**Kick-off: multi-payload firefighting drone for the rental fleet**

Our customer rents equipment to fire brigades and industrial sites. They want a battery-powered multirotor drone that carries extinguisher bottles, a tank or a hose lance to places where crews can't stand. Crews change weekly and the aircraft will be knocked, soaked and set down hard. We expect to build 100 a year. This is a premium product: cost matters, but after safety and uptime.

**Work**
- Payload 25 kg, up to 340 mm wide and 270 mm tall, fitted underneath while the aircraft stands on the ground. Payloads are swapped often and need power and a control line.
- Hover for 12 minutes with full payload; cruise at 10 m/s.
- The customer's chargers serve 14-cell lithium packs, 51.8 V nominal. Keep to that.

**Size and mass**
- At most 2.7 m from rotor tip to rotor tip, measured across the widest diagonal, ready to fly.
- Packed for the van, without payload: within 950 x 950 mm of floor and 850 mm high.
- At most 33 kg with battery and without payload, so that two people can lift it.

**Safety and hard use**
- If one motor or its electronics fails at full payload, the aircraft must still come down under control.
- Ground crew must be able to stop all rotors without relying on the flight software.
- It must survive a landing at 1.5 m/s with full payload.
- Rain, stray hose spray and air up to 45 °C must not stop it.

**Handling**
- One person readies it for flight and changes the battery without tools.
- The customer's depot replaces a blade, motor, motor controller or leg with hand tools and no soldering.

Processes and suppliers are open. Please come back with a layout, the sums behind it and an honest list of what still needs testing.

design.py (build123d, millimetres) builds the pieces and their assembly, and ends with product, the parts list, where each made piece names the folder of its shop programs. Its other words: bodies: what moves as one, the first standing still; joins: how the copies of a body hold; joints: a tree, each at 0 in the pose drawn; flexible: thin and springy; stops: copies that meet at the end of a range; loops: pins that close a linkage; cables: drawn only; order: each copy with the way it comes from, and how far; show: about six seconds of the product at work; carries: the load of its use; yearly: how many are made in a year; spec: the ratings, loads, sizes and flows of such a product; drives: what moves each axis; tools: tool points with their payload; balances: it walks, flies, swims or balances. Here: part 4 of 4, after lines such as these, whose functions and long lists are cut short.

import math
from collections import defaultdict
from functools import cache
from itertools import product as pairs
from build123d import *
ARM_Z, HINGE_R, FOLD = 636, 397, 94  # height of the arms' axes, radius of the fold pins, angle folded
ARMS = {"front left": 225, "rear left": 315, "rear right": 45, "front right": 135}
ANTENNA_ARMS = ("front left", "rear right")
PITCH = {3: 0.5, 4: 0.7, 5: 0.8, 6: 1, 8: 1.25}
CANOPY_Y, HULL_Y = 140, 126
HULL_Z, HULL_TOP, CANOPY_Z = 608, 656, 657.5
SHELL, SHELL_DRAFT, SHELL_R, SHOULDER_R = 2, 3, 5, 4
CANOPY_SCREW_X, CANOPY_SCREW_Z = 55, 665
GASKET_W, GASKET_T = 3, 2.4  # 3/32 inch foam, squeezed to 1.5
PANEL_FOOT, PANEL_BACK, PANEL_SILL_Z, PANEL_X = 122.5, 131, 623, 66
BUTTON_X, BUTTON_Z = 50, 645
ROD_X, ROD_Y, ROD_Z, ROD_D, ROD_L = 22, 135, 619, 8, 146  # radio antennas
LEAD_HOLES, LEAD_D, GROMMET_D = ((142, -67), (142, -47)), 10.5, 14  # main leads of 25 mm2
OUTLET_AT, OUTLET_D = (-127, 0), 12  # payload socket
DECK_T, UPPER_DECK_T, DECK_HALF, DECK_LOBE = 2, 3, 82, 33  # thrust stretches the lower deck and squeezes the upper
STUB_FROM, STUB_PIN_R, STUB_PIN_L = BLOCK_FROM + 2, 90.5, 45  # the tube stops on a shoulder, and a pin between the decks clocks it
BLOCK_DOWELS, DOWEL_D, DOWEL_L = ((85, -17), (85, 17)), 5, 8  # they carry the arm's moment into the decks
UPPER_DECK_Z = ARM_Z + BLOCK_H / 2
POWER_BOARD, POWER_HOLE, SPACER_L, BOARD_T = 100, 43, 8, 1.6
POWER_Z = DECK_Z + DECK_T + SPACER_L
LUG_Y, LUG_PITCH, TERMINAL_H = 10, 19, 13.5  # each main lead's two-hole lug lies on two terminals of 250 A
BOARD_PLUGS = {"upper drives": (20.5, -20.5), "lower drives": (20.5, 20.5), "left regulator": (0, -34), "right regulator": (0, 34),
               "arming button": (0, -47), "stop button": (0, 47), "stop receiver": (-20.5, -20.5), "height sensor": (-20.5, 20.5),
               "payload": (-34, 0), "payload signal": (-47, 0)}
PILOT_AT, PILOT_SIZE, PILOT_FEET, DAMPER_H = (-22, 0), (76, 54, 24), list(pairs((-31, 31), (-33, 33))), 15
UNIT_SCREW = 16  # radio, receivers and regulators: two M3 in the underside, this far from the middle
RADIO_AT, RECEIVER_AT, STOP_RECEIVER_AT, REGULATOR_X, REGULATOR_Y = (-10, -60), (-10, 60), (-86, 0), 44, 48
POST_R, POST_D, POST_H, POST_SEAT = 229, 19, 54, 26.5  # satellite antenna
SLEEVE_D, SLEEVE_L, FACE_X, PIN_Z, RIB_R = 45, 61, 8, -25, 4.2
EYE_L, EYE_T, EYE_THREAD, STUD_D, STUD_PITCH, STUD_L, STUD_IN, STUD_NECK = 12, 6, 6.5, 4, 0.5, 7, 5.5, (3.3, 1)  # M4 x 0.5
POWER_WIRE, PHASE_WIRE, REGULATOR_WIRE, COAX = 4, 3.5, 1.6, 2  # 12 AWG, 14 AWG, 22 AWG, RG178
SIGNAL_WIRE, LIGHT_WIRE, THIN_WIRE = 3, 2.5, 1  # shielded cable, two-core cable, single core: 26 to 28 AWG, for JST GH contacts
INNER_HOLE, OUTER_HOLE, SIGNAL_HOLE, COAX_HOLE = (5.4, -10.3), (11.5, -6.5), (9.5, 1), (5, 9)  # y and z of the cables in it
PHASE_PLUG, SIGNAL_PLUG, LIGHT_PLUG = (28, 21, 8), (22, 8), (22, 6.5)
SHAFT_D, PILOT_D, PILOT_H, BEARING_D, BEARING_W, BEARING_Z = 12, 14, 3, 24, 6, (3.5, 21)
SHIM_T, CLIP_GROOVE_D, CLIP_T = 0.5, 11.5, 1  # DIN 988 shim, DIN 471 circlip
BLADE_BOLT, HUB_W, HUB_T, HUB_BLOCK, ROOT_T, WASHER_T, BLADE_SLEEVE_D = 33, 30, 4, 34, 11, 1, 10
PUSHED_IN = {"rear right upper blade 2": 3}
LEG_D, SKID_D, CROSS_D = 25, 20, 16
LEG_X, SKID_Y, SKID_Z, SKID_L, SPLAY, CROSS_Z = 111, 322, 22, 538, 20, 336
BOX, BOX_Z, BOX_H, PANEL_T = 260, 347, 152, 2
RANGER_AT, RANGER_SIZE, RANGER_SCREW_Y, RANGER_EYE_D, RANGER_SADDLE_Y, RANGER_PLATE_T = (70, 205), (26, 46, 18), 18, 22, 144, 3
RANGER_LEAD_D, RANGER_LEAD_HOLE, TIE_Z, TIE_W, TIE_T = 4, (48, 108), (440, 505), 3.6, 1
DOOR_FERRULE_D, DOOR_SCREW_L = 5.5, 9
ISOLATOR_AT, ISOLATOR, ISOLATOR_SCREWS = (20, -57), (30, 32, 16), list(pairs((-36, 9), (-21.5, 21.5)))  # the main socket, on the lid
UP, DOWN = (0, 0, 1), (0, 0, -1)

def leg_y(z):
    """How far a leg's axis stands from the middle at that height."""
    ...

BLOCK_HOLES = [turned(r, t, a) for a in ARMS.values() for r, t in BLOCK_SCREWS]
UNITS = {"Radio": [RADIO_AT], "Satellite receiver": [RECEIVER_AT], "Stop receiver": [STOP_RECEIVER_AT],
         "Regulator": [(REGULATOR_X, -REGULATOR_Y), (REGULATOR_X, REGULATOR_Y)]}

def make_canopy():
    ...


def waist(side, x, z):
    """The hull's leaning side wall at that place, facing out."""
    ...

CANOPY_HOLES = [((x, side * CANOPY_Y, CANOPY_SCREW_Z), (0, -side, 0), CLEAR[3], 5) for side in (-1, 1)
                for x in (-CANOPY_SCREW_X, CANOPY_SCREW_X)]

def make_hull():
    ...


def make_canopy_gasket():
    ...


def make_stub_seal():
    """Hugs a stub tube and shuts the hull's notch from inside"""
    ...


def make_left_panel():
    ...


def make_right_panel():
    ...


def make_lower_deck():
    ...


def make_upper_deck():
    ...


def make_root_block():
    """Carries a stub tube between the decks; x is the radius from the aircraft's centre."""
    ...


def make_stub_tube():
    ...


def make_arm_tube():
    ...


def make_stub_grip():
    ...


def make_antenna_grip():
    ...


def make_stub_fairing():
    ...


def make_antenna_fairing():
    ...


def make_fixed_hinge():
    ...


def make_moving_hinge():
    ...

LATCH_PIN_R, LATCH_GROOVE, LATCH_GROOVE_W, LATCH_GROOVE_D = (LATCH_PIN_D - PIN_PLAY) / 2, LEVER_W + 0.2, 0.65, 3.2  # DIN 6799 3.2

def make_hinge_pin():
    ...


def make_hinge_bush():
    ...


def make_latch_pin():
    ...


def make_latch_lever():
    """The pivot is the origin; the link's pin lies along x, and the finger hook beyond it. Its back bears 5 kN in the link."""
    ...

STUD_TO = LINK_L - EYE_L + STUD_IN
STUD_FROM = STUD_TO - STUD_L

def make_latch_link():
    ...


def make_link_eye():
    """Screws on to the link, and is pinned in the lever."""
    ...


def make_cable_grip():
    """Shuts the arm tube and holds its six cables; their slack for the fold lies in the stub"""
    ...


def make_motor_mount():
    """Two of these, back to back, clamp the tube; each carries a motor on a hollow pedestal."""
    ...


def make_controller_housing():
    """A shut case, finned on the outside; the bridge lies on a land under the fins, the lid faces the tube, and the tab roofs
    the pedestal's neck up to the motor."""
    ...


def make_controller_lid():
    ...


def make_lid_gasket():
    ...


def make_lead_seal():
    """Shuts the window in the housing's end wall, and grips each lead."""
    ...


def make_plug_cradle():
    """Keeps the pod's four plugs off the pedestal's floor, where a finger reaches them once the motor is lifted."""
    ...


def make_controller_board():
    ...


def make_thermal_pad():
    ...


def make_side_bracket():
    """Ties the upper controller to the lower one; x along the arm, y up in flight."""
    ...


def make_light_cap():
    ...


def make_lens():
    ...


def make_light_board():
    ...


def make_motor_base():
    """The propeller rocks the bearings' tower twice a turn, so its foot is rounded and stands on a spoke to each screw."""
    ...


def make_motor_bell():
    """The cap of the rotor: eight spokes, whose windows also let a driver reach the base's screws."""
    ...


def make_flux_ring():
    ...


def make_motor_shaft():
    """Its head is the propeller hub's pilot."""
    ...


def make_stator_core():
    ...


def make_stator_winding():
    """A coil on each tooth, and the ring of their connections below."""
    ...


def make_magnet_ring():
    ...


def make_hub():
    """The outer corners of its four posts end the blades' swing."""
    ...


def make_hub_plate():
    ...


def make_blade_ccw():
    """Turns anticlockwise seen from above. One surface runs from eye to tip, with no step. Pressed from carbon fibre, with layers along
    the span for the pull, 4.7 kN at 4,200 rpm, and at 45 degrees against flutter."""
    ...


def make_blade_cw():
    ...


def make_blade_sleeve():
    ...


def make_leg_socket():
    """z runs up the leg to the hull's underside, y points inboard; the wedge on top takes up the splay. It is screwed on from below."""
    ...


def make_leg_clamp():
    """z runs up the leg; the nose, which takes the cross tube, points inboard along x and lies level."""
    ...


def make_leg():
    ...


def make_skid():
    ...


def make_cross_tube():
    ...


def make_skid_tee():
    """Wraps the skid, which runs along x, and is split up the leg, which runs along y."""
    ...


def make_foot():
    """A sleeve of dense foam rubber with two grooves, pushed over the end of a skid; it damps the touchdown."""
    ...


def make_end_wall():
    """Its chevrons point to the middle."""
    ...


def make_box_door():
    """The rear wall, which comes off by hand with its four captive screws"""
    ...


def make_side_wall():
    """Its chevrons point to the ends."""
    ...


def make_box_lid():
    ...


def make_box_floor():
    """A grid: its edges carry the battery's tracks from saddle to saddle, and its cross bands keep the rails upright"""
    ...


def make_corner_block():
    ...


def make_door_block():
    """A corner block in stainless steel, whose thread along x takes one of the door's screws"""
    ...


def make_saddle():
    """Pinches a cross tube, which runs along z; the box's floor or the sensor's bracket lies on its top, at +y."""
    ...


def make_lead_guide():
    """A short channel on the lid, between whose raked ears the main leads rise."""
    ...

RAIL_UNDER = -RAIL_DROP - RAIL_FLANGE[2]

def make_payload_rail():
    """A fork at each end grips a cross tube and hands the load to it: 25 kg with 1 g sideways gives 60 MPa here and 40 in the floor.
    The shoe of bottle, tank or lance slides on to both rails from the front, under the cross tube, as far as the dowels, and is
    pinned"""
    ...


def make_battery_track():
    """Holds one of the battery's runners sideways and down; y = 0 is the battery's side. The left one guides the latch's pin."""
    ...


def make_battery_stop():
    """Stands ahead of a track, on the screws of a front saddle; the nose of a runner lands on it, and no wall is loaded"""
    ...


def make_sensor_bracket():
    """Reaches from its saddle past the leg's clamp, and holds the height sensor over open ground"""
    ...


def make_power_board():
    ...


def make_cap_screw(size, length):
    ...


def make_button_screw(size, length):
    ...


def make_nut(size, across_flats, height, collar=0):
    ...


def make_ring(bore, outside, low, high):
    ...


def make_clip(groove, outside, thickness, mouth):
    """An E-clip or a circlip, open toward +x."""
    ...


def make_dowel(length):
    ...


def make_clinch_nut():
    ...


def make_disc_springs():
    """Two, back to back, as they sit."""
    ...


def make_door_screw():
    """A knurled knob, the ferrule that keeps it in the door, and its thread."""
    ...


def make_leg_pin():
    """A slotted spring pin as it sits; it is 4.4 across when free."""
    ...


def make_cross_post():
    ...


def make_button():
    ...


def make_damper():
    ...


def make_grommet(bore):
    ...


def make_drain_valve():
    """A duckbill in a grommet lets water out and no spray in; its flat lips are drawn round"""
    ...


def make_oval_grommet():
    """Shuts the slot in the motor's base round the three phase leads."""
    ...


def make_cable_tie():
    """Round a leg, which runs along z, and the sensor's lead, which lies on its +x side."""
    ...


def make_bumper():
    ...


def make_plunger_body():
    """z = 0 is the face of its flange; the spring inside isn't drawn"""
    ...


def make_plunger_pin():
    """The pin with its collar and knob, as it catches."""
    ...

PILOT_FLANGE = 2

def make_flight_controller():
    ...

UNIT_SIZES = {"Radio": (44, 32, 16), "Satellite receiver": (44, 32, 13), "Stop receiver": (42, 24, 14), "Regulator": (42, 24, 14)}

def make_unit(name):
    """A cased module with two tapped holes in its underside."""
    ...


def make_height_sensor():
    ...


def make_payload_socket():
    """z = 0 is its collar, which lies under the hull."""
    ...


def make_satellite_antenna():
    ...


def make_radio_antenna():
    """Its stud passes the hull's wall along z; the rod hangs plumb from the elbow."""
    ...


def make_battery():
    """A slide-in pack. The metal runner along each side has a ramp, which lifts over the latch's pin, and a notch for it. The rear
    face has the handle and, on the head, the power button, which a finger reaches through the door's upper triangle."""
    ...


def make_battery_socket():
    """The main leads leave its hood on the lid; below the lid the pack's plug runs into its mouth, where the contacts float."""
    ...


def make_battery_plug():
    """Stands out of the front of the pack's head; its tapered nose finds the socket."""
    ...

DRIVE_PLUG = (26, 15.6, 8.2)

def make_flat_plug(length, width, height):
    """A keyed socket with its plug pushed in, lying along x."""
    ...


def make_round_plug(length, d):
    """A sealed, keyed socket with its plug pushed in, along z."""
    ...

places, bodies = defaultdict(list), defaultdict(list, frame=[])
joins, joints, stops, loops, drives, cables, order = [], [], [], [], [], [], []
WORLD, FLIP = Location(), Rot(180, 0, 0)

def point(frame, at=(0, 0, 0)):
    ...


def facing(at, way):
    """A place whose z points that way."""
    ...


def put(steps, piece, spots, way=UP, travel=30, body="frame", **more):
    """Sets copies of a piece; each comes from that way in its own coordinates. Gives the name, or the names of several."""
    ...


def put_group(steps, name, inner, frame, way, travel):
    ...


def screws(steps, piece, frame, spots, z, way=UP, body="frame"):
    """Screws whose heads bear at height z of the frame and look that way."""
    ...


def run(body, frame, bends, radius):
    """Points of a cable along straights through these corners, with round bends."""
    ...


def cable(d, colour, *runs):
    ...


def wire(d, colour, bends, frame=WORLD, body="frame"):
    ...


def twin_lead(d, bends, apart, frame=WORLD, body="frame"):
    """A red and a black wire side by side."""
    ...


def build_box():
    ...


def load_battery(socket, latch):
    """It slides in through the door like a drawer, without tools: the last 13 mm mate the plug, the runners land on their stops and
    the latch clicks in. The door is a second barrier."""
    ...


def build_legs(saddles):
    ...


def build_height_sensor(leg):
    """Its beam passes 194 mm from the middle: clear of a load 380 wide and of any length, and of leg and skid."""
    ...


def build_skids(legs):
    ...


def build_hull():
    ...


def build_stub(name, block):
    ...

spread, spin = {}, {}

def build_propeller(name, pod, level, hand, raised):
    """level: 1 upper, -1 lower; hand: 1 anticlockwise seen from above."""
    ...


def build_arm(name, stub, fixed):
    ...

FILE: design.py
def build_avionics(hull):
    steps, deck_at = [], Pos(0, 0, UPPER_DECK_Z)
    put(steps, "Upper deck", deck_at)
    pilot_at = deck_at * Pos(*PILOT_AT, UPPER_DECK_T)
    put(steps, "Damper", [pilot_at * Pos(x, y, 0) for x, y in PILOT_FEET])
    screws(steps, "Button screw M3x6", pilot_at, PILOT_FEET, -UPPER_DECK_T, DOWN)
    put(steps, "Flight controller", pilot_at * Pos(0, 0, DAMPER_H))
    screws(steps, "Button screw M3x6", pilot_at, PILOT_FEET, DAMPER_H + PILOT_FLANGE)
    for piece, spots in UNITS.items():
        put(steps, piece, [deck_at * Pos(x, y, UPPER_DECK_T) for x, y in spots])
        screws(steps, "Button screw M3x6", deck_at, [(x + d, y) for x, y in spots for d in (-UNIT_SCREW, UNIT_SCREW)], 0, DOWN)
    put_group(order, "avionics", steps, WORLD, UP, 40)
    screws(order, "Button screw M4x10", deck_at, BLOCK_HOLES, UPPER_DECK_T)
    joins.append([put(order, "Canopy gasket", Pos(0, 0, (HULL_TOP + CANOPY_Z - GASKET_T) / 2)), hull, "glue"])
    put(order, "Canopy", WORLD, UP, 110)
    wall = CANOPY_Y - (CANOPY_SCREW_Z - CANOPY_Z - 2.85) * math.tan(math.radians(SHELL_DRAFT))
    put(order, "Button screw M3x8", [facing((x, math.copysign(wall, y), z), (0, y, 0)) for (x, y, z), *_ in CANOPY_HOLES], travel=10)


def wire_body():
    lid, board, deck = BOX_Z + BOX_H + ISOLATOR[2] / 2, POWER_Z + BOARD_T, UPPER_DECK_Z + UPPER_DECK_T
    pilot_x, pilot_z = PILOT_AT[0] + PILOT_SIZE[0] / 2, deck + DAMPER_H + 12
    lug_z = board + TERMINAL_H + LEAD_D / 2
    for (x, y), colour, side in zip(LEAD_HOLES, ("red", "black"), (-1, 1)):
        bends = [(ISOLATOR_AT[0] + ISOLATOR[0] / 2, y, lid), (x - 42, y, lid), (x, y, lid + 32), (x, y, lug_z + 3),
                 (x + y - side * LUG_Y, side * LUG_Y, lug_z), (-LUG_PITCH / 2, side * LUG_Y, lug_z)]
        cable(LEAD_D, colour, run("frame", WORLD, bends, 3.1 * LEAD_D))
    on_board = lambda name, z=board + 6: (*BOARD_PLUGS[name], z)
    slant = (1.3, 1.3, 1.3)
    for plug, y in (("upper drives", -4), ("lower drives", 4)):
        wire(SIGNAL_WIRE, "grey", [on_board(plug), on_board(plug, 648), (48, y, 648), (48, y, pilot_z), (pilot_x, y, pilot_z)])
    wire(SIGNAL_WIRE, "grey", [on_board("stop receiver"), on_board("stop receiver", 645), (-46, -4, 645), (-46, -4, deck + 8),
                               (STOP_RECEIVER_AT[0] + UNIT_SIZES["Stop receiver"][0] / 2, -4, deck + 8)])
    for side, unit, supply, plug in ((-1, "Radio", "left regulator", "arming button"),
                                     (1, "Satellite receiver", "right regulator", "stop button")):
        x, regulator = UNITS[unit][0][0], REGULATOR_Y - UNIT_SIZES["Regulator"][1] / 2
        twin_lead(REGULATOR_WIRE, [on_board(supply), on_board(supply, 648), (56, side * 18, 648), (56, side * 18, deck + 9),
                              (56, side * regulator, deck + 9)], slant)
        twin_lead(REGULATOR_WIRE, [(32, side * regulator, deck + 10), (32, side * 16, pilot_z), (pilot_x, side * 16, pilot_z)], (0, 0, 2.4))
        to_pilot = lambda u: [(x + u, side * 58, deck + UNIT_SIZES[unit][2]), (x + u, side * 56, deck + 30),
                              (x + u, side * PILOT_SIZE[1] / 2, deck + 30)]
        wire(SIGNAL_WIRE, "grey", to_pilot(4))
        twin_lead(THIN_WIRE, to_pilot(-4), (2, 0, 0))
        button = (-side * BUTTON_X, side * (PANEL_BACK - 19.1), BUTTON_Z)
        twin_lead(THIN_WIRE, [button, (button[0], side * 104, BUTTON_Z), (-side * 16, side * 84, BUTTON_Z), on_board(plug, BUTTON_Z),
                              on_board(plug)], (3.4, 0, 0))
        stud = point(waist(side, -ROD_X, ROD_Z).location, (0, 0, -8))
        wire(COAX, "black", [stud, (-ROD_X, side * 103, ROD_Z + 1), (-ROD_X, side * 103, deck + 8),
                             (x - 12, -76, deck + 8)] if side < 0 else
             [stud, (-ROD_X, 100, ROD_Z + 1), (-ROD_X, 60, 652), (-56, 8, 652), (-56, -10, 652), (-ROD_X - 6, -103, 652),
              (-ROD_X - 6, -103, deck + 8), (x - 18, -76, deck + 8)])
    for name in ANTENNA_ARMS:
        root = Rot(0, 0, ARMS[name]) * Pos(0, 0, ARM_Z)
        x, y = RECEIVER_AT[0] + UNIT_SIZES["Satellite receiver"][0] / 2, RECEIVER_AT[1] + (8 if name == ANTENNA_ARMS[0] else 2)
        start = (68, 10, 652) if name == ANTENNA_ARMS[0] else (62, 22, 652)
        bends = [point(root, p) for p in ((POST_R, 0, POST_SEAT - 6), (POST_R, 0, 9), (130, 0, 9), (105, *COAX_HOLE), (60, *COAX_HOLE))]
        wire(COAX, "black", bends + [(42, start[1], 654), (42, start[1], deck + 24), (30, y, deck + 24),
                                     (24, y, deck + 7), (x, y, deck + 7)])
    on_leg = [(LEG_X - (LEG_D + RANGER_LEAD_D) / 2, leg_y(z), z) for z in (TIE_Z[0] - 15, TIE_Z[1] + 15)]
    on_ranger = [(RANGER_AT[0], RANGER_AT[1] - 8, BOX_Z + RANGER_PLATE_T + RANGER_SIZE[2] + z) for z in (0, 15)]
    wire(RANGER_LEAD_D, "black", [*on_ranger, *on_leg, (*RANGER_LEAD_HOLE, HULL_Z - 20), (*RANGER_LEAD_HOLE, 642), (8, 80, 642),
                                  on_board("height sensor", 642), on_board("height sensor")])
    twin_lead(SIGNAL_WIRE, [(*OUTLET_AT, HULL_Z + 9), (*OUTLET_AT, 648), on_board("payload", 648), on_board("payload")], (0, 4, 0))
    above_outlet = [(OUTLET_AT[0] + 3.6, OUTLET_AT[1], z) for z in (HULL_Z + 9, 640)]
    wire(SIGNAL_WIRE, "grey", [*above_outlet, on_board("payload signal", 640), on_board("payload signal")])


box_saddles, battery_socket, battery_latch = build_box()
leg_copies = build_legs(box_saddles)
build_height_sensor(leg_copies[1, 1])
build_skids(leg_copies)
hull_copy, root_blocks = build_hull()
stubs = [build_stub(name, block) for name, block in zip(ARMS, root_blocks)]
for propeller in [p for name, stub_at in zip(ARMS, stubs) for p in build_arm(name, *stub_at)]:
    build_propeller(*propeller)
build_avionics(hull_copy)
load_battery(battery_socket, battery_latch)
wire_body()

if __name__ == "__main__":
    assembly = Compound(children=[
        *[at * make_canopy() for at in places["Canopy"]],  # Canopy
        *[at * make_hull() for at in places["Hull"]],  # Hull
        *[at * make_canopy_gasket() for at in places["Canopy gasket"]],  # Canopy gasket
        *[at * make_stub_seal() for at in places["Stub seal"]],  # Stub seal
        *[at * make_left_panel() for at in places["Left panel"]],  # Left panel
        *[at * make_right_panel() for at in places["Right panel"]],  # Right panel
        *[at * make_lower_deck() for at in places["Lower deck"]],  # Lower deck
        *[at * make_upper_deck() for at in places["Upper deck"]],  # Upper deck
        *[at * make_root_block() for at in places["Root block"]],  # Root block
        *[at * make_stub_tube() for at in places["Stub tube"]],  # Stub tube
        *[at * make_stub_grip() for at in places["Stub grip"]],  # Stub grip
        *[at * make_antenna_grip() for at in places["Antenna grip"]],  # Antenna grip
        *[at * make_stub_fairing() for at in places["Stub fairing"]],  # Stub fairing
        *[at * make_antenna_fairing() for at in places["Antenna fairing"]],  # Antenna fairing
        *[at * make_power_board() for at in places["Power board"]],  # Power board
        *[at * make_fixed_hinge() for at in places["Fixed hinge"]],  # Fixed hinge
        *[at * make_moving_hinge() for at in places["Moving hinge"]],  # Moving hinge
        *[at * make_hinge_pin() for at in places["Hinge pin"]],  # Hinge pin
        *[at * make_hinge_bush() for at in places["Hinge bush"]],  # Hinge bush
        *[at * make_latch_lever() for at in places["Latch lever"]],  # Latch lever
        *[at * make_latch_link() for at in places["Latch link"]],  # Latch link
        *[at * make_link_eye() for at in places["Link eye"]],  # Link eye
        *[at * make_latch_pin() for at in places["Latch pin"]],  # Latch pin
        *[at * make_arm_tube() for at in places["Arm tube"]],  # Arm tube
        *[at * make_cable_grip() for at in places["Cable grip"]],  # Cable grip
        *[at * make_motor_mount() for at in places["Motor mount"]],  # Motor mount
        *[at * make_controller_housing() for at in places["Controller housing"]],  # Controller housing
        *[at * make_controller_lid() for at in places["Controller lid"]],  # Controller lid
        *[at * make_lid_gasket() for at in places["Lid gasket"]],  # Lid gasket
        *[at * make_lead_seal() for at in places["Lead seal"]],  # Lead seal
        *[at * make_plug_cradle() for at in places["Plug cradle"]],  # Plug cradle
        *[at * make_controller_board() for at in places["Controller board"]],  # Controller board
        *[at * make_thermal_pad() for at in places["Thermal pad"]],  # Thermal pad
        *[at * make_side_bracket() for at in places["Side bracket"]],  # Side bracket
        *[at * make_light_cap() for at in places["Light cap"]],  # Light cap
        *[at * make_light_board() for at in places["Light board"]],  # Light board
        *[at * make_lens() for at in places["Lens"]],  # Lens
        *[at * make_motor_base() for at in places["Motor base"]],  # Motor base
        *[at * make_motor_bell() for at in places["Motor bell"]],  # Motor bell
        *[at * make_flux_ring() for at in places["Flux ring"]],  # Flux ring
        *[at * make_motor_shaft() for at in places["Motor shaft"]],  # Motor shaft
        *[at * make_hub() for at in places["Hub"]],  # Hub
        *[at * make_hub_plate() for at in places["Hub plate"]],  # Hub plate
        *[at * make_blade_ccw() for at in places["Blade CCW"]],  # Blade CCW
        *[at * make_blade_cw() for at in places["Blade CW"]],  # Blade CW
        *[at * make_blade_sleeve() for at in places["Blade sleeve"]],  # Blade sleeve
        *[at * make_leg_socket() for at in places["Leg socket"]],  # Leg socket
        *[at * make_leg() for at in places["Leg"]],  # Leg

        *[at * make_leg_clamp() for at in places["Leg clamp"]],  # Leg clamp
        *[at * make_cross_tube() for at in places["Cross tube"]],  # Cross tube
        *[at * make_skid_tee() for at in places["Skid tee"]],  # Skid tee
        *[at * make_skid() for at in places["Skid"]],  # Skid
        *[at * make_foot() for at in places["Foot"]],  # Foot
        *[at * make_saddle() for at in places["Saddle"]],  # Saddle
        *[at * make_box_floor() for at in places["Box floor"]],  # Box floor
        *[at * make_box_lid() for at in places["Box lid"]],  # Box lid
        *[at * make_end_wall() for at in places["End wall"]],  # End wall
        *[at * make_box_door() for at in places["Box door"]],  # Box door
        *[at * make_side_wall() for at in places["Side wall"]],  # Side wall
        *[at * make_corner_block() for at in places["Corner block"]],  # Corner block
        *[at * make_door_block() for at in places["Door block"]],  # Door block
        *[at * make_lead_guide() for at in places["Lead guide"]],  # Lead guide
        *[at * make_payload_rail() for at in places["Payload rail"]],  # Payload rail
        *[at * make_battery_track() for at in places["Battery track"]],  # Battery track
        *[at * make_battery_stop() for at in places["Battery stop"]],  # Battery stop
        *[at * make_sensor_bracket() for at in places["Sensor bracket"]],  # Sensor bracket
        *[at * make_cap_screw(3, 5) for at in places["Cap screw M3x5"]],  # Cap screw M3x5
        *[at * make_cap_screw(3, 10) for at in places["Cap screw M3x10"]],  # Cap screw M3x10
        *[at * make_cap_screw(3, 12) for at in places["Cap screw M3x12"]],  # Cap screw M3x12
        *[at * make_cap_screw(3, 16) for at in places["Cap screw M3x16"]],  # Cap screw M3x16
        *[at * make_cap_screw(3, 20) for at in places["Cap screw M3x20"]],  # Cap screw M3x20
        *[at * make_cap_screw(4, 10) for at in places["Cap screw M4x10"]],  # Cap screw M4x10
        *[at * make_cap_screw(4, 12) for at in places["Cap screw M4x12"]],  # Cap screw M4x12
        *[at * make_cap_screw(4, 30) for at in places["Cap screw M4x30"]],  # Cap screw M4x30
        *[at * make_button_screw(3, 6) for at in places["Button screw M3x6"]],  # Button screw M3x6
        *[at * make_button_screw(3, 8) for at in places["Button screw M3x8"]],  # Button screw M3x8
        *[at * make_button_screw(3, 10) for at in places["Button screw M3x10"]],  # Button screw M3x10
        *[at * make_button_screw(4, 8) for at in places["Button screw M4x8"]],  # Button screw M4x8
        *[at * make_button_screw(4, 10) for at in places["Button screw M4x10"]],  # Button screw M4x10
        *[at * make_button_screw(4, 30) for at in places["Button screw M4x30"]],  # Button screw M4x30
        *[at * make_button_screw(5, 8) for at in places["Button screw M5x8"]],  # Button screw M5x8
        *[at * make_button_screw(5, 30) for at in places["Button screw M5x30"]],  # Button screw M5x30
        *[at * make_button_screw(3, 6) for at in places["Bright screw M3x6"]],  # Bright screw M3x6
        *[at * make_nut(3, 5.5, 2.4, 1.6) for at in places["Lock nut M3"]],  # Lock nut M3
        *[at * make_nut(5, 8, 4.7, 1.5) for at in places["Lock nut M5"]],  # Lock nut M5
        *[at * make_nut(6, 10, 3) for at in places["Antenna nut"]],  # Antenna nut
        *[at * make_nut(12, 17, 4) for at in places["Socket nut"]],  # Socket nut
        *[at * make_ring(3, 4, -6, 0) for at in places["Insert M3"]],  # Insert M3
        *[at * make_ring(6, 7, -6, 0) for at in places["Insert M6"]],  # Insert M6
        *[at * make_ring(3, 4.2, 0, DECK_T + SPACER_L) for at in places["Board spacer"]],  # Board spacer
        *[at * make_dowel(DOWEL_L) for at in places["Dowel"]],  # Dowel
        *[at * make_dowel(STUB_PIN_L) for at in places["Stub pin"]],  # Stub pin
        *[at * make_clinch_nut() for at in places["Clinch nut M4"]],  # Clinch nut M4
        *[at * make_door_screw() for at in places["Door screw"]],  # Door screw
        *[at * make_leg_pin() for at in places["Leg pin"]],  # Leg pin
        *[at * make_disc_springs() for at in places["Disc springs"]],  # Disc springs
        *[at * make_cross_post() for at in places["Cross post"]],  # Cross post
        *[at * make_clip(LATCH_GROOVE_D, 7, 0.6, 2.7) for at in places["Latch clip"]],  # Latch clip
        *[at * make_ring(15.9, BEARING_D, 0, BEARING_W) for at in places["Bearing outer ring"]],  # Bearing outer ring
        *[at * make_ring(SHAFT_D, 15.8, 0, BEARING_W) for at in places["Bearing inner ring"]],  # Bearing inner ring
        *[at * make_ring(SHAFT_D + 0.1, 15.6, 0, SHIM_T) for at in places["Shim"]],  # Shim
        *[at * make_clip(CLIP_GROOVE_D, 15.4, CLIP_T, 2) for at in places["Circlip"]],  # Circlip
        *[at * make_stator_core() for at in places["Stator core"]],  # Stator core
        *[at * make_stator_winding() for at in places["Stator winding"]],  # Stator winding
        *[at * make_magnet_ring() for at in places["Magnet ring"]],  # Magnet ring
        *[at * make_ring(BLADE_SLEEVE_D + 0.2, 24, 0, WASHER_T) for at in places["Blade washer"]],  # Blade washer
        *[at * make_flight_controller() for at in places["Flight controller"]],  # Flight controller
        *[at * make_damper() for at in places["Damper"]],  # Damper
        *[at * make_unit("Radio") for at in places["Radio"]],  # Radio
        *[at * make_unit("Satellite receiver") for at in places["Satellite receiver"]],  # Satellite receiver
        *[at * make_unit("Stop receiver") for at in places["Stop receiver"]],  # Stop receiver
        *[at * make_unit("Regulator") for at in places["Regulator"]],  # Regulator
        *[at * make_height_sensor() for at in places["Height sensor"]],  # Height sensor
        *[at * make_payload_socket() for at in places["Payload socket"]],  # Payload socket
        *[at * make_satellite_antenna() for at in places["Satellite antenna"]],  # Satellite antenna
        *[at * make_radio_antenna() for at in places["Radio antenna"]],  # Radio antenna
        *[at * make_button() for at in places["Button"]],  # Button
        *[at * make_button() for at in places["Stop button"]],  # Stop button
        *[at * make_nut(7, 10, 1.8) for at in places["Button nut"]],  # Button nut
        *[at * make_grommet(LEAD_D) for at in places["Grommet"]],  # Grommet
        *[at * make_grommet(RANGER_LEAD_D) for at in places["Sensor grommet"]],  # Sensor grommet
        *[at * make_drain_valve() for at in places["Drain valve"]],  # Drain valve
        *[at * make_oval_grommet() for at in places["Oval grommet"]],  # Oval grommet
        *[at * make_cable_tie() for at in places["Cable tie"]],  # Cable tie
        *[at * make_bumper() for at in places["Bumper"]],  # Bumper
        *[at * make_plunger_body() for at in places["Plunger body"]],  # Plunger body
        *[at * make_plunger_pin() for at in places["Plunger pin"]],  # Plunger pin
        *[at * make_flat_plug(*DRIVE_PLUG) for at in places["Drive plug"]],  # Drive plug
        *[at * make_flat_plug(*DRIVE_PLUG) for at in places["Supply plug"]],  # Supply plug
        *[at * make_flat_plug(*PHASE_PLUG) for at in places["Phase plug"]],  # Phase plug
        *[at * make_round_plug(*SIGNAL_PLUG) for at in places["Signal plug"]],  # Signal plug
        *[at * make_round_plug(*LIGHT_PLUG) for at in places["Light plug"]],  # Light plug
        *[at * make_battery() for at in places["Battery"]],  # Battery
        *[at * make_battery_socket() for at in places["Battery socket"]],  # Battery socket
        *[at * make_battery_plug() for at in places["Battery plug"]],  # Battery plug
    ])

AL_6061, AL_7075 = "aluminium 6061-T6", "aluminium 7075-T6"
STAINLESS, HARD_STAINLESS, STEEL = "stainless steel 303", "stainless steel 420", "alloy steel 42CrMo4"
ANODISED, CARBON, BLACK_STEEL = "black anodised", "#222427 paint", "blackened steel"
MOTOR, BEARING = "frameless outrunner motor 9616, 36 slots, 40 poles, 100 rpm/V, 52 V, 30 A, 80 A peak", "BEARING 6901"
PACK = ("slide-in lithium battery 14S 51.8 V 42 Ah, 500 A peak, with metal runners, blind-mate plug, power button, fuse, "
        "protection board and thermistor, IP65")
PLUNGER = "indexing plunger with flange, hardened stainless pin 5, stroke 5, spring 7 to 18 N"


def thread(size, start, end, male=False, pitch=None):
    return {"male": male, "d": size, "pitch": pitch or PITCH[size], "from": list(start), "to": list(end)}


UNIT_THREADS = [thread(3, (x, 0, 0), (x, 0, 6)) for x in (-UNIT_SCREW, UNIT_SCREW)]
BRIGHT = ("Button screw M4x8", "Button screw M5x8", "Button screw M5x30", "Bright screw M3x6")

product = {
    "name": "Coaxial firefighting drone with folding arms",
    "yearly": 100,
    "pieces": {
        "Canopy": {"folder": "canopy", "material": "PC-ABS", "finish": "#0b0c0e paint"},
        "Hull": {"folder": "hull", "material": "PC-ABS", "finish": "#0b0c0e paint"},
        "Canopy gasket": {"folder": "canopy_gasket", "material": "foam", "finish": "black foam"},
        "Stub seal": {"folder": "stub_seal", "material": "foam", "finish": "black foam"},
        "Left panel": {"folder": "left_panel", "material": "PA12", "finish": "#101114 paint"},
        "Right panel": {"folder": "right_panel", "material": "PA12", "finish": "#101114 paint"},
        "Lower deck": {"folder": "lower_deck", "material": AL_7075, "finish": ANODISED},
        "Upper deck": {"folder": "upper_deck", "material": AL_7075, "finish": ANODISED},
        "Root block": {"folder": "root_block", "material": AL_6061, "finish": ANODISED},
        "Stub tube": {"folder": "stub_tube", "material": AL_7075, "finish": CARBON},
        "Stub grip": {"folder": "stub_grip", "material": "silicone", "finish": "black rubber"},
        "Antenna grip": {"folder": "antenna_grip", "material": "silicone", "finish": "black rubber"},
        "Stub fairing": {"folder": "stub_fairing", "material": "PA12", "finish": "#101114 paint"},
        "Antenna fairing": {"folder": "antenna_fairing", "material": "PA12", "finish": "#101114 paint"},
        "Power board": {"folder": "power_board", "material": "FR4", "finish": "green"},
        "Fixed hinge": {"folder": "fixed_hinge", "material": AL_7075, "finish": ANODISED},
        "Moving hinge": {"folder": "moving_hinge", "material": AL_7075, "finish": ANODISED},
        "Hinge pin": {"folder": "hinge_pin", "material": HARD_STAINLESS, "finish": "stainless steel"},
        "Hinge bush": {"folder": "hinge_bush", "material": "phosphor bronze", "finish": "bronze"},
        "Latch lever": {"folder": "latch_lever", "material": AL_7075, "finish": ANODISED},
        "Latch link": {"folder": "latch_link", "material": STEEL, "finish": "nickel",
                       "threads": [thread(STUD_D, (STUD_TO, 0, 0), (STUD_FROM + STUD_NECK[1], 0, 0), True, STUD_PITCH)]},
        "Link eye": {"folder": "link_eye", "material": STEEL, "finish": "nickel",
                     "threads": [thread(STUD_D, (-EYE_L, 0, 0), (EYE_THREAD - EYE_L, 0, 0), pitch=STUD_PITCH)]},
        "Latch pin": {"folder": "latch_pin", "material": HARD_STAINLESS, "finish": "stainless steel"},
        "Arm tube": {"folder": "arm_tube", "material": AL_7075, "finish": CARBON},
        "Cable grip": {"folder": "cable_grip", "material": "silicone", "finish": "black rubber"},
        "Motor mount": {"folder": "motor_mount", "material": AL_6061, "finish": ANODISED},
        "Controller housing": {"folder": "controller_housing", "material": AL_6061, "finish": ANODISED},
        "Controller lid": {"folder": "controller_lid", "material": AL_6061, "finish": ANODISED},
        "Lid gasket": {"folder": "lid_gasket", "material": "foam", "finish": "black foam"},
        "Lead seal": {"folder": "lead_seal", "material": "silicone", "finish": "black rubber"},
        "Plug cradle": {"folder": "plug_cradle", "material": "foam", "finish": "black foam"},
        "Controller board": {"folder": "controller_board", "material": "FR4", "finish": "green"},
        "Thermal pad": {"folder": "thermal_pad", "material": "silicone", "finish": "grey rubber"},
        "Side bracket": {"folder": "side_bracket", "material": AL_6061, "finish": ANODISED},
        "Light cap": {"folder": "light_cap", "material": AL_6061, "finish": ANODISED},
        "Light board": {"folder": "light_board", "material": "FR4", "finish": "white"},
        "Lens": {"folder": "lens", "material": "PC", "finish": "#e8ecef plastic"},
        "Motor base": {"folder": "motor_base", "material": AL_6061, "finish": ANODISED},
        "Motor bell": {"folder": "motor_bell", "material": AL_6061, "finish": ANODISED},
        "Flux ring": {"folder": "flux_ring", "material": "mild steel S235", "finish": "#16171a paint"},
        "Motor shaft": {"folder": "motor_shaft", "material": HARD_STAINLESS, "finish": "stainless steel"},
        "Hub": {"folder": "hub", "material": AL_7075, "finish": ANODISED},
        "Hub plate": {"folder": "hub_plate", "material": AL_7075, "finish": ANODISED},
        "Blade CCW": {"folder": "blade_ccw", "material": "carbon fibre", "finish": "#161719 plastic"},
        "Blade CW": {"folder": "blade_cw", "material": "carbon fibre", "finish": "#161719 plastic"},
        "Blade sleeve": {"folder": "blade_sleeve", "material": STAINLESS, "finish": "stainless steel"},
        "Leg socket": {"folder": "leg_socket", "material": AL_6061, "finish": ANODISED},
        "Leg": {"folder": "leg", "material": AL_7075, "finish": CARBON},
        "Leg clamp": {"folder": "leg_clamp", "material": AL_6061, "finish": ANODISED},
        "Cross tube": {"folder": "cross_tube", "material": AL_7075, "finish": CARBON},
        "Skid tee": {"folder": "skid_tee", "material": "PA6-GF30", "finish": "#111214 plastic"},
        "Skid": {"folder": "skid", "material": AL_7075, "finish": CARBON},
        "Foot": {"folder": "foot", "material": "foam", "finish": "#232427 foam"},
        "Saddle": {"folder": "saddle", "material": AL_6061, "finish": ANODISED},
        "Box floor": {"folder": "box_floor", "material": AL_7075, "finish": CARBON},
        "Box lid": {"folder": "box_lid", "material": "phenolic laminate", "finish": "#26282b plastic"},
        "End wall": {"folder": "end_wall", "material": "phenolic laminate", "finish": "#26282b plastic"},
        "Box door": {"folder": "box_door", "material": "phenolic laminate", "finish": "#26282b plastic"},
        "Side wall": {"folder": "side_wall", "material": "phenolic laminate", "finish": "#26282b plastic"},
        "Corner block": {"folder": "corner_block", "material": AL_6061, "finish": ANODISED},
        "Door block": {"folder": "door_block", "material": STAINLESS, "finish": "stainless steel"},
        "Battery track": {"folder": "battery_track", "material": AL_6061, "finish": ANODISED},
        "Lead guide": {"folder": "lead_guide", "material": AL_6061, "finish": ANODISED},
        "Payload rail": {"folder": "payload_rail", "material": AL_6061, "finish": ANODISED},
        "Battery stop": {"folder": "battery_stop", "material": AL_6061, "finish": ANODISED},
        "Sensor bracket": {"folder": "sensor_bracket", "material": AL_6061, "finish": ANODISED},
        # screws that end in metal without a lock nut go in with medium thread locker, but for the door's
        **{name: {"bought": ("ISO4762 " if name.startswith("Cap") else "ISO7380 ") + name.split()[-1],
                  "finish": "stainless steel" if name in BRIGHT else BLACK_STEEL}
           for name in places if " screw " in name},
        "Door screw": {"bought": "captive knurled panel screw M4, sprung, with flared ferrule", "material": "stainless steel",
                       "finish": BLACK_STEEL, "grams": 6, "threads": [thread(4, (0, 0, -PANEL_T), (0, 0, -DOOR_SCREW_L), True)]},
        "Clinch nut M4": {"bought": "CLINCH M4", "finish": "stainless steel"},  # the hardened kind, which clinches in 7075
        "Lock nut M3": {"bought": "ISO10511 M3", "finish": BLACK_STEEL},
        "Lock nut M5": {"bought": "ISO7040 M5", "finish": BLACK_STEEL},
        "Antenna nut": {"bought": "ISO4035 M6x0.75"},
        "Socket nut": {"bought": "panel nut M12 x 1", "material": "brass", "grams": 4,
                       "threads": [thread(12, (0, 0, 0), (0, 0, 4), pitch=1)]},
        "Insert M3": {"bought": "INSERT M3x6"},
        "Insert M6": {"bought": "INSERT M6x6"},
        "Board spacer": {"bought": "STANDOFF M3x10", "finish": "stainless steel"},  # the hardened kind, which clinches in 7075
        "Dowel": {"bought": "ISO2338 5x8"},
        "Stub pin": {"bought": "ISO2338 5x45"},
        "Leg pin": {"bought": "spring pin ISO 8752 4 x 28", "material": "spring steel", "finish": BLACK_STEEL, "grams": 1.7},
        "Disc springs": {"bought": "two disc springs DIN 2093 B20 in series", "material": "stainless spring steel 301",
                         "finish": "stainless steel", "grams": 2.9, "flexible": True},
        "Cross post": {"bought": "round spacer 6 x 45, M4 both ends", "material": "stainless steel", "grams": 8,
                       "threads": [thread(4, (0, 0, s * SLEEVE_D / 2), (0, 0, s * (SLEEVE_D / 2 - 10))) for s in (-1, 1)]},
        "Latch clip": {"bought": "DIN6799 3.2"},
        "Bearing outer ring": {"bought": BEARING},
        "Bearing inner ring": {"bought": BEARING},
        "Shim": {"bought": "shim washer 12 x 15.6 x 0.5", "material": "stainless steel", "grams": 0.3},
        "Circlip": {"bought": "circlip DIN 471 12 x 1", "material": "spring steel", "finish": BLACK_STEEL, "grams": 0.5, "flexible": True},
        "Stator core": {"bought": MOTOR, "material": "electrical steel", "finish": "dark grey paint", "grams": 275},
        "Stator winding": {"bought": MOTOR, "material": "copper", "finish": "copper", "grams": 115},
        "Magnet ring": {"bought": MOTOR, "material": "neodymium", "finish": "nickel", "grams": 69},
        "Blade washer": {"bought": "acetal thrust washer 10.2 x 24 x 1", "material": "acetal", "finish": "black plastic", "grams": 0.5},
        "Flight controller": {"bought": "flight controller, three inertial units, barometer, compass, two CAN, 14 PWM, two 5 V inputs, 4 W",
                              "material": "aluminium", "finish": "aluminium", "grams": 110},
        "Damper": {"bought": "rubber bobbin 10 x 15, M3 both ends", "material": "rubber", "finish": "blue rubber", "grams": 2,
                   "threads": [thread(3, (0, 0, 0), (0, 0, 4.6)), thread(3, (0, 0, DAMPER_H), (0, 0, DAMPER_H - 4.6))]},
        "Radio": {"bought": "command and video radio, two antennas, 5 V 5 W", "material": "aluminium", "finish": "dark grey paint",
                  "grams": 45, "threads": UNIT_THREADS},
        "Satellite receiver": {"bought": "RTK satellite receiver, two antennas, 5 V 1 W", "material": "aluminium", "finish": "aluminium",
                               "grams": 35, "threads": UNIT_THREADS},
        "Stop receiver": {"bought": "remote stop receiver 868 MHz, latching relay, built-in antenna, 5 V 0.3 W", "material": "ABS",
                          "finish": "black plastic", "grams": 20, "threads": UNIT_THREADS},
        "Regulator": {"bought": "regulator 18 to 63 V in, 5 V 5 A out", "material": "aluminium", "finish": "#a8281e paint", "grams": 28,
                      "threads": UNIT_THREADS},
        "Height sensor": {"bought": "laser height sensor 40 m, IP67, with four-core lead, serial, 5 V 0.8 W", "material": "ABS",
                          "finish": "black plastic", "grams": 25,
                          "threads": [thread(3, (0, y, 0), (0, y, 6)) for y in (-RANGER_SCREW_Y, RANGER_SCREW_Y)]},
        "Payload socket": {"bought": "panel socket M12, four poles, 63 V 12 A", "material": "brass", "finish": "nickel", "grams": 14,
                           "threads": [thread(12, (0, 0, 0), (0, 0, 9), True, 1)]},
        "Satellite antenna": {"bought": "helical satellite antenna 19 x 54, M6 stud", "material": "ABS", "finish": "black plastic",
                              "grams": 18, "threads": [thread(6, (0, 0, 0), (0, 0, -6), True)]},
        "Radio antenna": {"bought": "rod antenna 2.4 GHz with elbow and bulkhead stud", "material": "TPE", "finish": "black plastic",
                          "grams": 14, "threads": [thread(6, (0, 0, 0), (0, 0, -8), True, 0.75)]},
        "Button": {"bought": "sealed push button, M7 bush, 30 V 0.5 A", "material": "brass", "finish": "nickel", "grams": 4,
                   "threads": [thread(7, (0, 0, -4), (0, 0, 3), True, 0.75)]},
        "Stop button": {"bought": "sealed latching push button, M7 bush, 30 V 0.5 A", "material": "brass", "finish": "nickel", "grams": 4,
                        "threads": [thread(7, (0, 0, -4), (0, 0, 3), True, 0.75)]},
        "Button nut": {"bought": "panel nut M7 x 0.75", "material": "brass", "finish": "nickel", "grams": 0.7,
                       "threads": [thread(7, (0, 0, 0), (0, 0, 1.8), pitch=0.75)]},
        "Grommet": {"bought": "grommet 10.5 x 14 x 2", "material": "rubber", "finish": "black rubber", "grams": 1, "flexible": True},
        "Sensor grommet": {"bought": "sealing grommet 4 x 14 x 2", "material": "rubber", "finish": "black rubber", "grams": 1, "flexible": True},
        "Drain valve": {"bought": "duckbill drain grommet for a hole of 14 x 2", "material": "silicone", "finish": "black rubber",
                        "grams": 0.8, "flexible": True},
        "Oval grommet": {"bought": "three-hole grommet for a slot 18 x 6.5 x 1.5", "material": "silicone", "finish": "black rubber",
                         "grams": 0.6, "flexible": True},
        "Cable tie": {"bought": "cable tie 3.6 x 140, weatherproof", "material": "PA6", "finish": "black plastic", "grams": 0.5,
                      "flexible": True},  # its lock isn't drawn
        "Bumper": {"bought": "self-adhesive rubber bumper 28 x 7 x 12", "material": "rubber", "finish": "black rubber", "grams": 2.5},
        "Plunger body": {"bought": PLUNGER, "material": "zinc", "finish": "black paint", "grams": 14},
        "Plunger pin": {"bought": PLUNGER, "material": "stainless steel", "finish": BLACK_STEEL, "grams": 9},
        "Drive plug": {"bought": "XT60PW board socket with plug, 60 A", "material": "PA6", "finish": "yellow plastic", "grams": 7},  # drawn as one
        "Supply plug": {"bought": "XT60H socket with plug, 60 A", "material": "PA6", "finish": "yellow plastic", "grams": 7},
        "Phase plug": {"bought": "keyed three-pole socket with plug, 60 A, 100 A peak", "material": "PA6", "finish": "yellow plastic",
                       "grams": 11},
        "Signal plug": {"bought": "sealed five-pole socket with plug, IP67", "material": "PA6", "finish": "black plastic", "grams": 3},
        "Light plug": {"bought": "sealed two-pole socket with plug, IP67", "material": "PA6", "finish": "black plastic", "grams": 2},
        "Battery": {"bought": PACK, "material": "lithium cells", "finish": "#17181a plastic", "grams": 10000},
        "Battery plug": {"bought": PACK, "material": "PA6", "finish": "black plastic", "grams": 28},
        "Battery socket": {"bought": "blind-mate anti-spark socket 180 A, 500 A peak, right angle, panel mount, "
                                     "contacts float 1.5 mm, IP65 when mated",
                           "material": "PA6", "finish": "black plastic", "grams": 65,
                           "threads": [thread(3, (x, y, 0), (x, y, 7)) for x, y in ISOLATOR_SCREWS]},
    },
    "bodies": dict(bodies),
    "joins": joins,
    "joints": joints,
    "stops": stops,
    "loops": loops,
    "drives": drives,
    # the payload hangs on both rails
    "tools": [{"on": "Payload rail-1", "at": [0, 0, BOX_Z + RAIL_UNDER], "payload_kg": 25}],
    "carries": [{"on": ["Payload rail-1", "Payload rail-2"], "newtons": 245}],
    "balances": True,
    # Main rail: battery, 51.8 V (58.8 full), 146 A in hover at 54 kg, for 14 minutes, and 450 A for seconds at full thrust. It runs
    #   through the pack's fuse and electronic switch, the blind-mate anti-spark plug and two leads of 25 mm2 to terminals of 500 A
    #   a pole. The pack's button switches it on once it is latched; drawing the pack back isolates the aircraft.
    # Each of the eight controllers: a 60 A fuse of its own, a drive plug, a 12 AWG pair and the supply plug (18 A in hover, 56 A
    #   at full thrust). Its motor: three 14 AWG leads through the phase plug (29 A in hover, 80 A for three seconds).
    #   There is no encoder or brake: the controller floats one phase and reads its back voltage, and brakes by shorting the phases.
    # Each controller's signal cable: a throttle pulse and a stop wire of its own, and CAN for telemetry and as a second throttle.
    #   The upper rotors share one CAN bus and one plug to the flight controller, the lower rotors the other, and nothing else hangs
    #   on them. A cut, pinched or wet cable loses one drive at most.
    # 12 V and 3.3 V, made on each controller: gate drivers, microcontroller, and from the upper one the pod's light.
    # 5 V, 5 A twice: two regulators, each behind a 2 A fuse, feed the flight controller, and through it radio, satellite
    #   receiver, stop receiver and height sensor. The four antennas have coaxial leads.
    # Payload: main rail through a 10 A fuse, and a clamped pulse line for its valve or release, to the socket under the nose.
    # Motor stop: the right button, which latches, or the stop receiver, which latches and has a transmitter of its own, puts 12 V on
    #   every stop wire: 11 V at the least, where 7.6 V is enough for the slowest controller. That shuts off each controller's 12 V,
    #   and so its gate drivers, without any software. The flight controller reads the line and disarms, and reports stopped only
    #   when all eight have fallen silent on CAN; a controller starts again only from zero throttle.
    # Both buttons are for rotors at rest: the left one only permits arming, and the pilot starts and stops the motors from afar.
    # Lugs and the small plugs on the boards aren't drawn
    "cables": cables,
    "order": order,
    "show": [{"move": PUSHED_IN, "seconds": 0.3},
             {"move": {f"{name} fold": FOLD for name in ARMS}, "seconds": 2},
             {"move": spread, "seconds": 1.5},
             {"move": spin, "seconds": 3, "steady": True}],
    "spec": {"grams": 26000, "volts": 51.8},
}
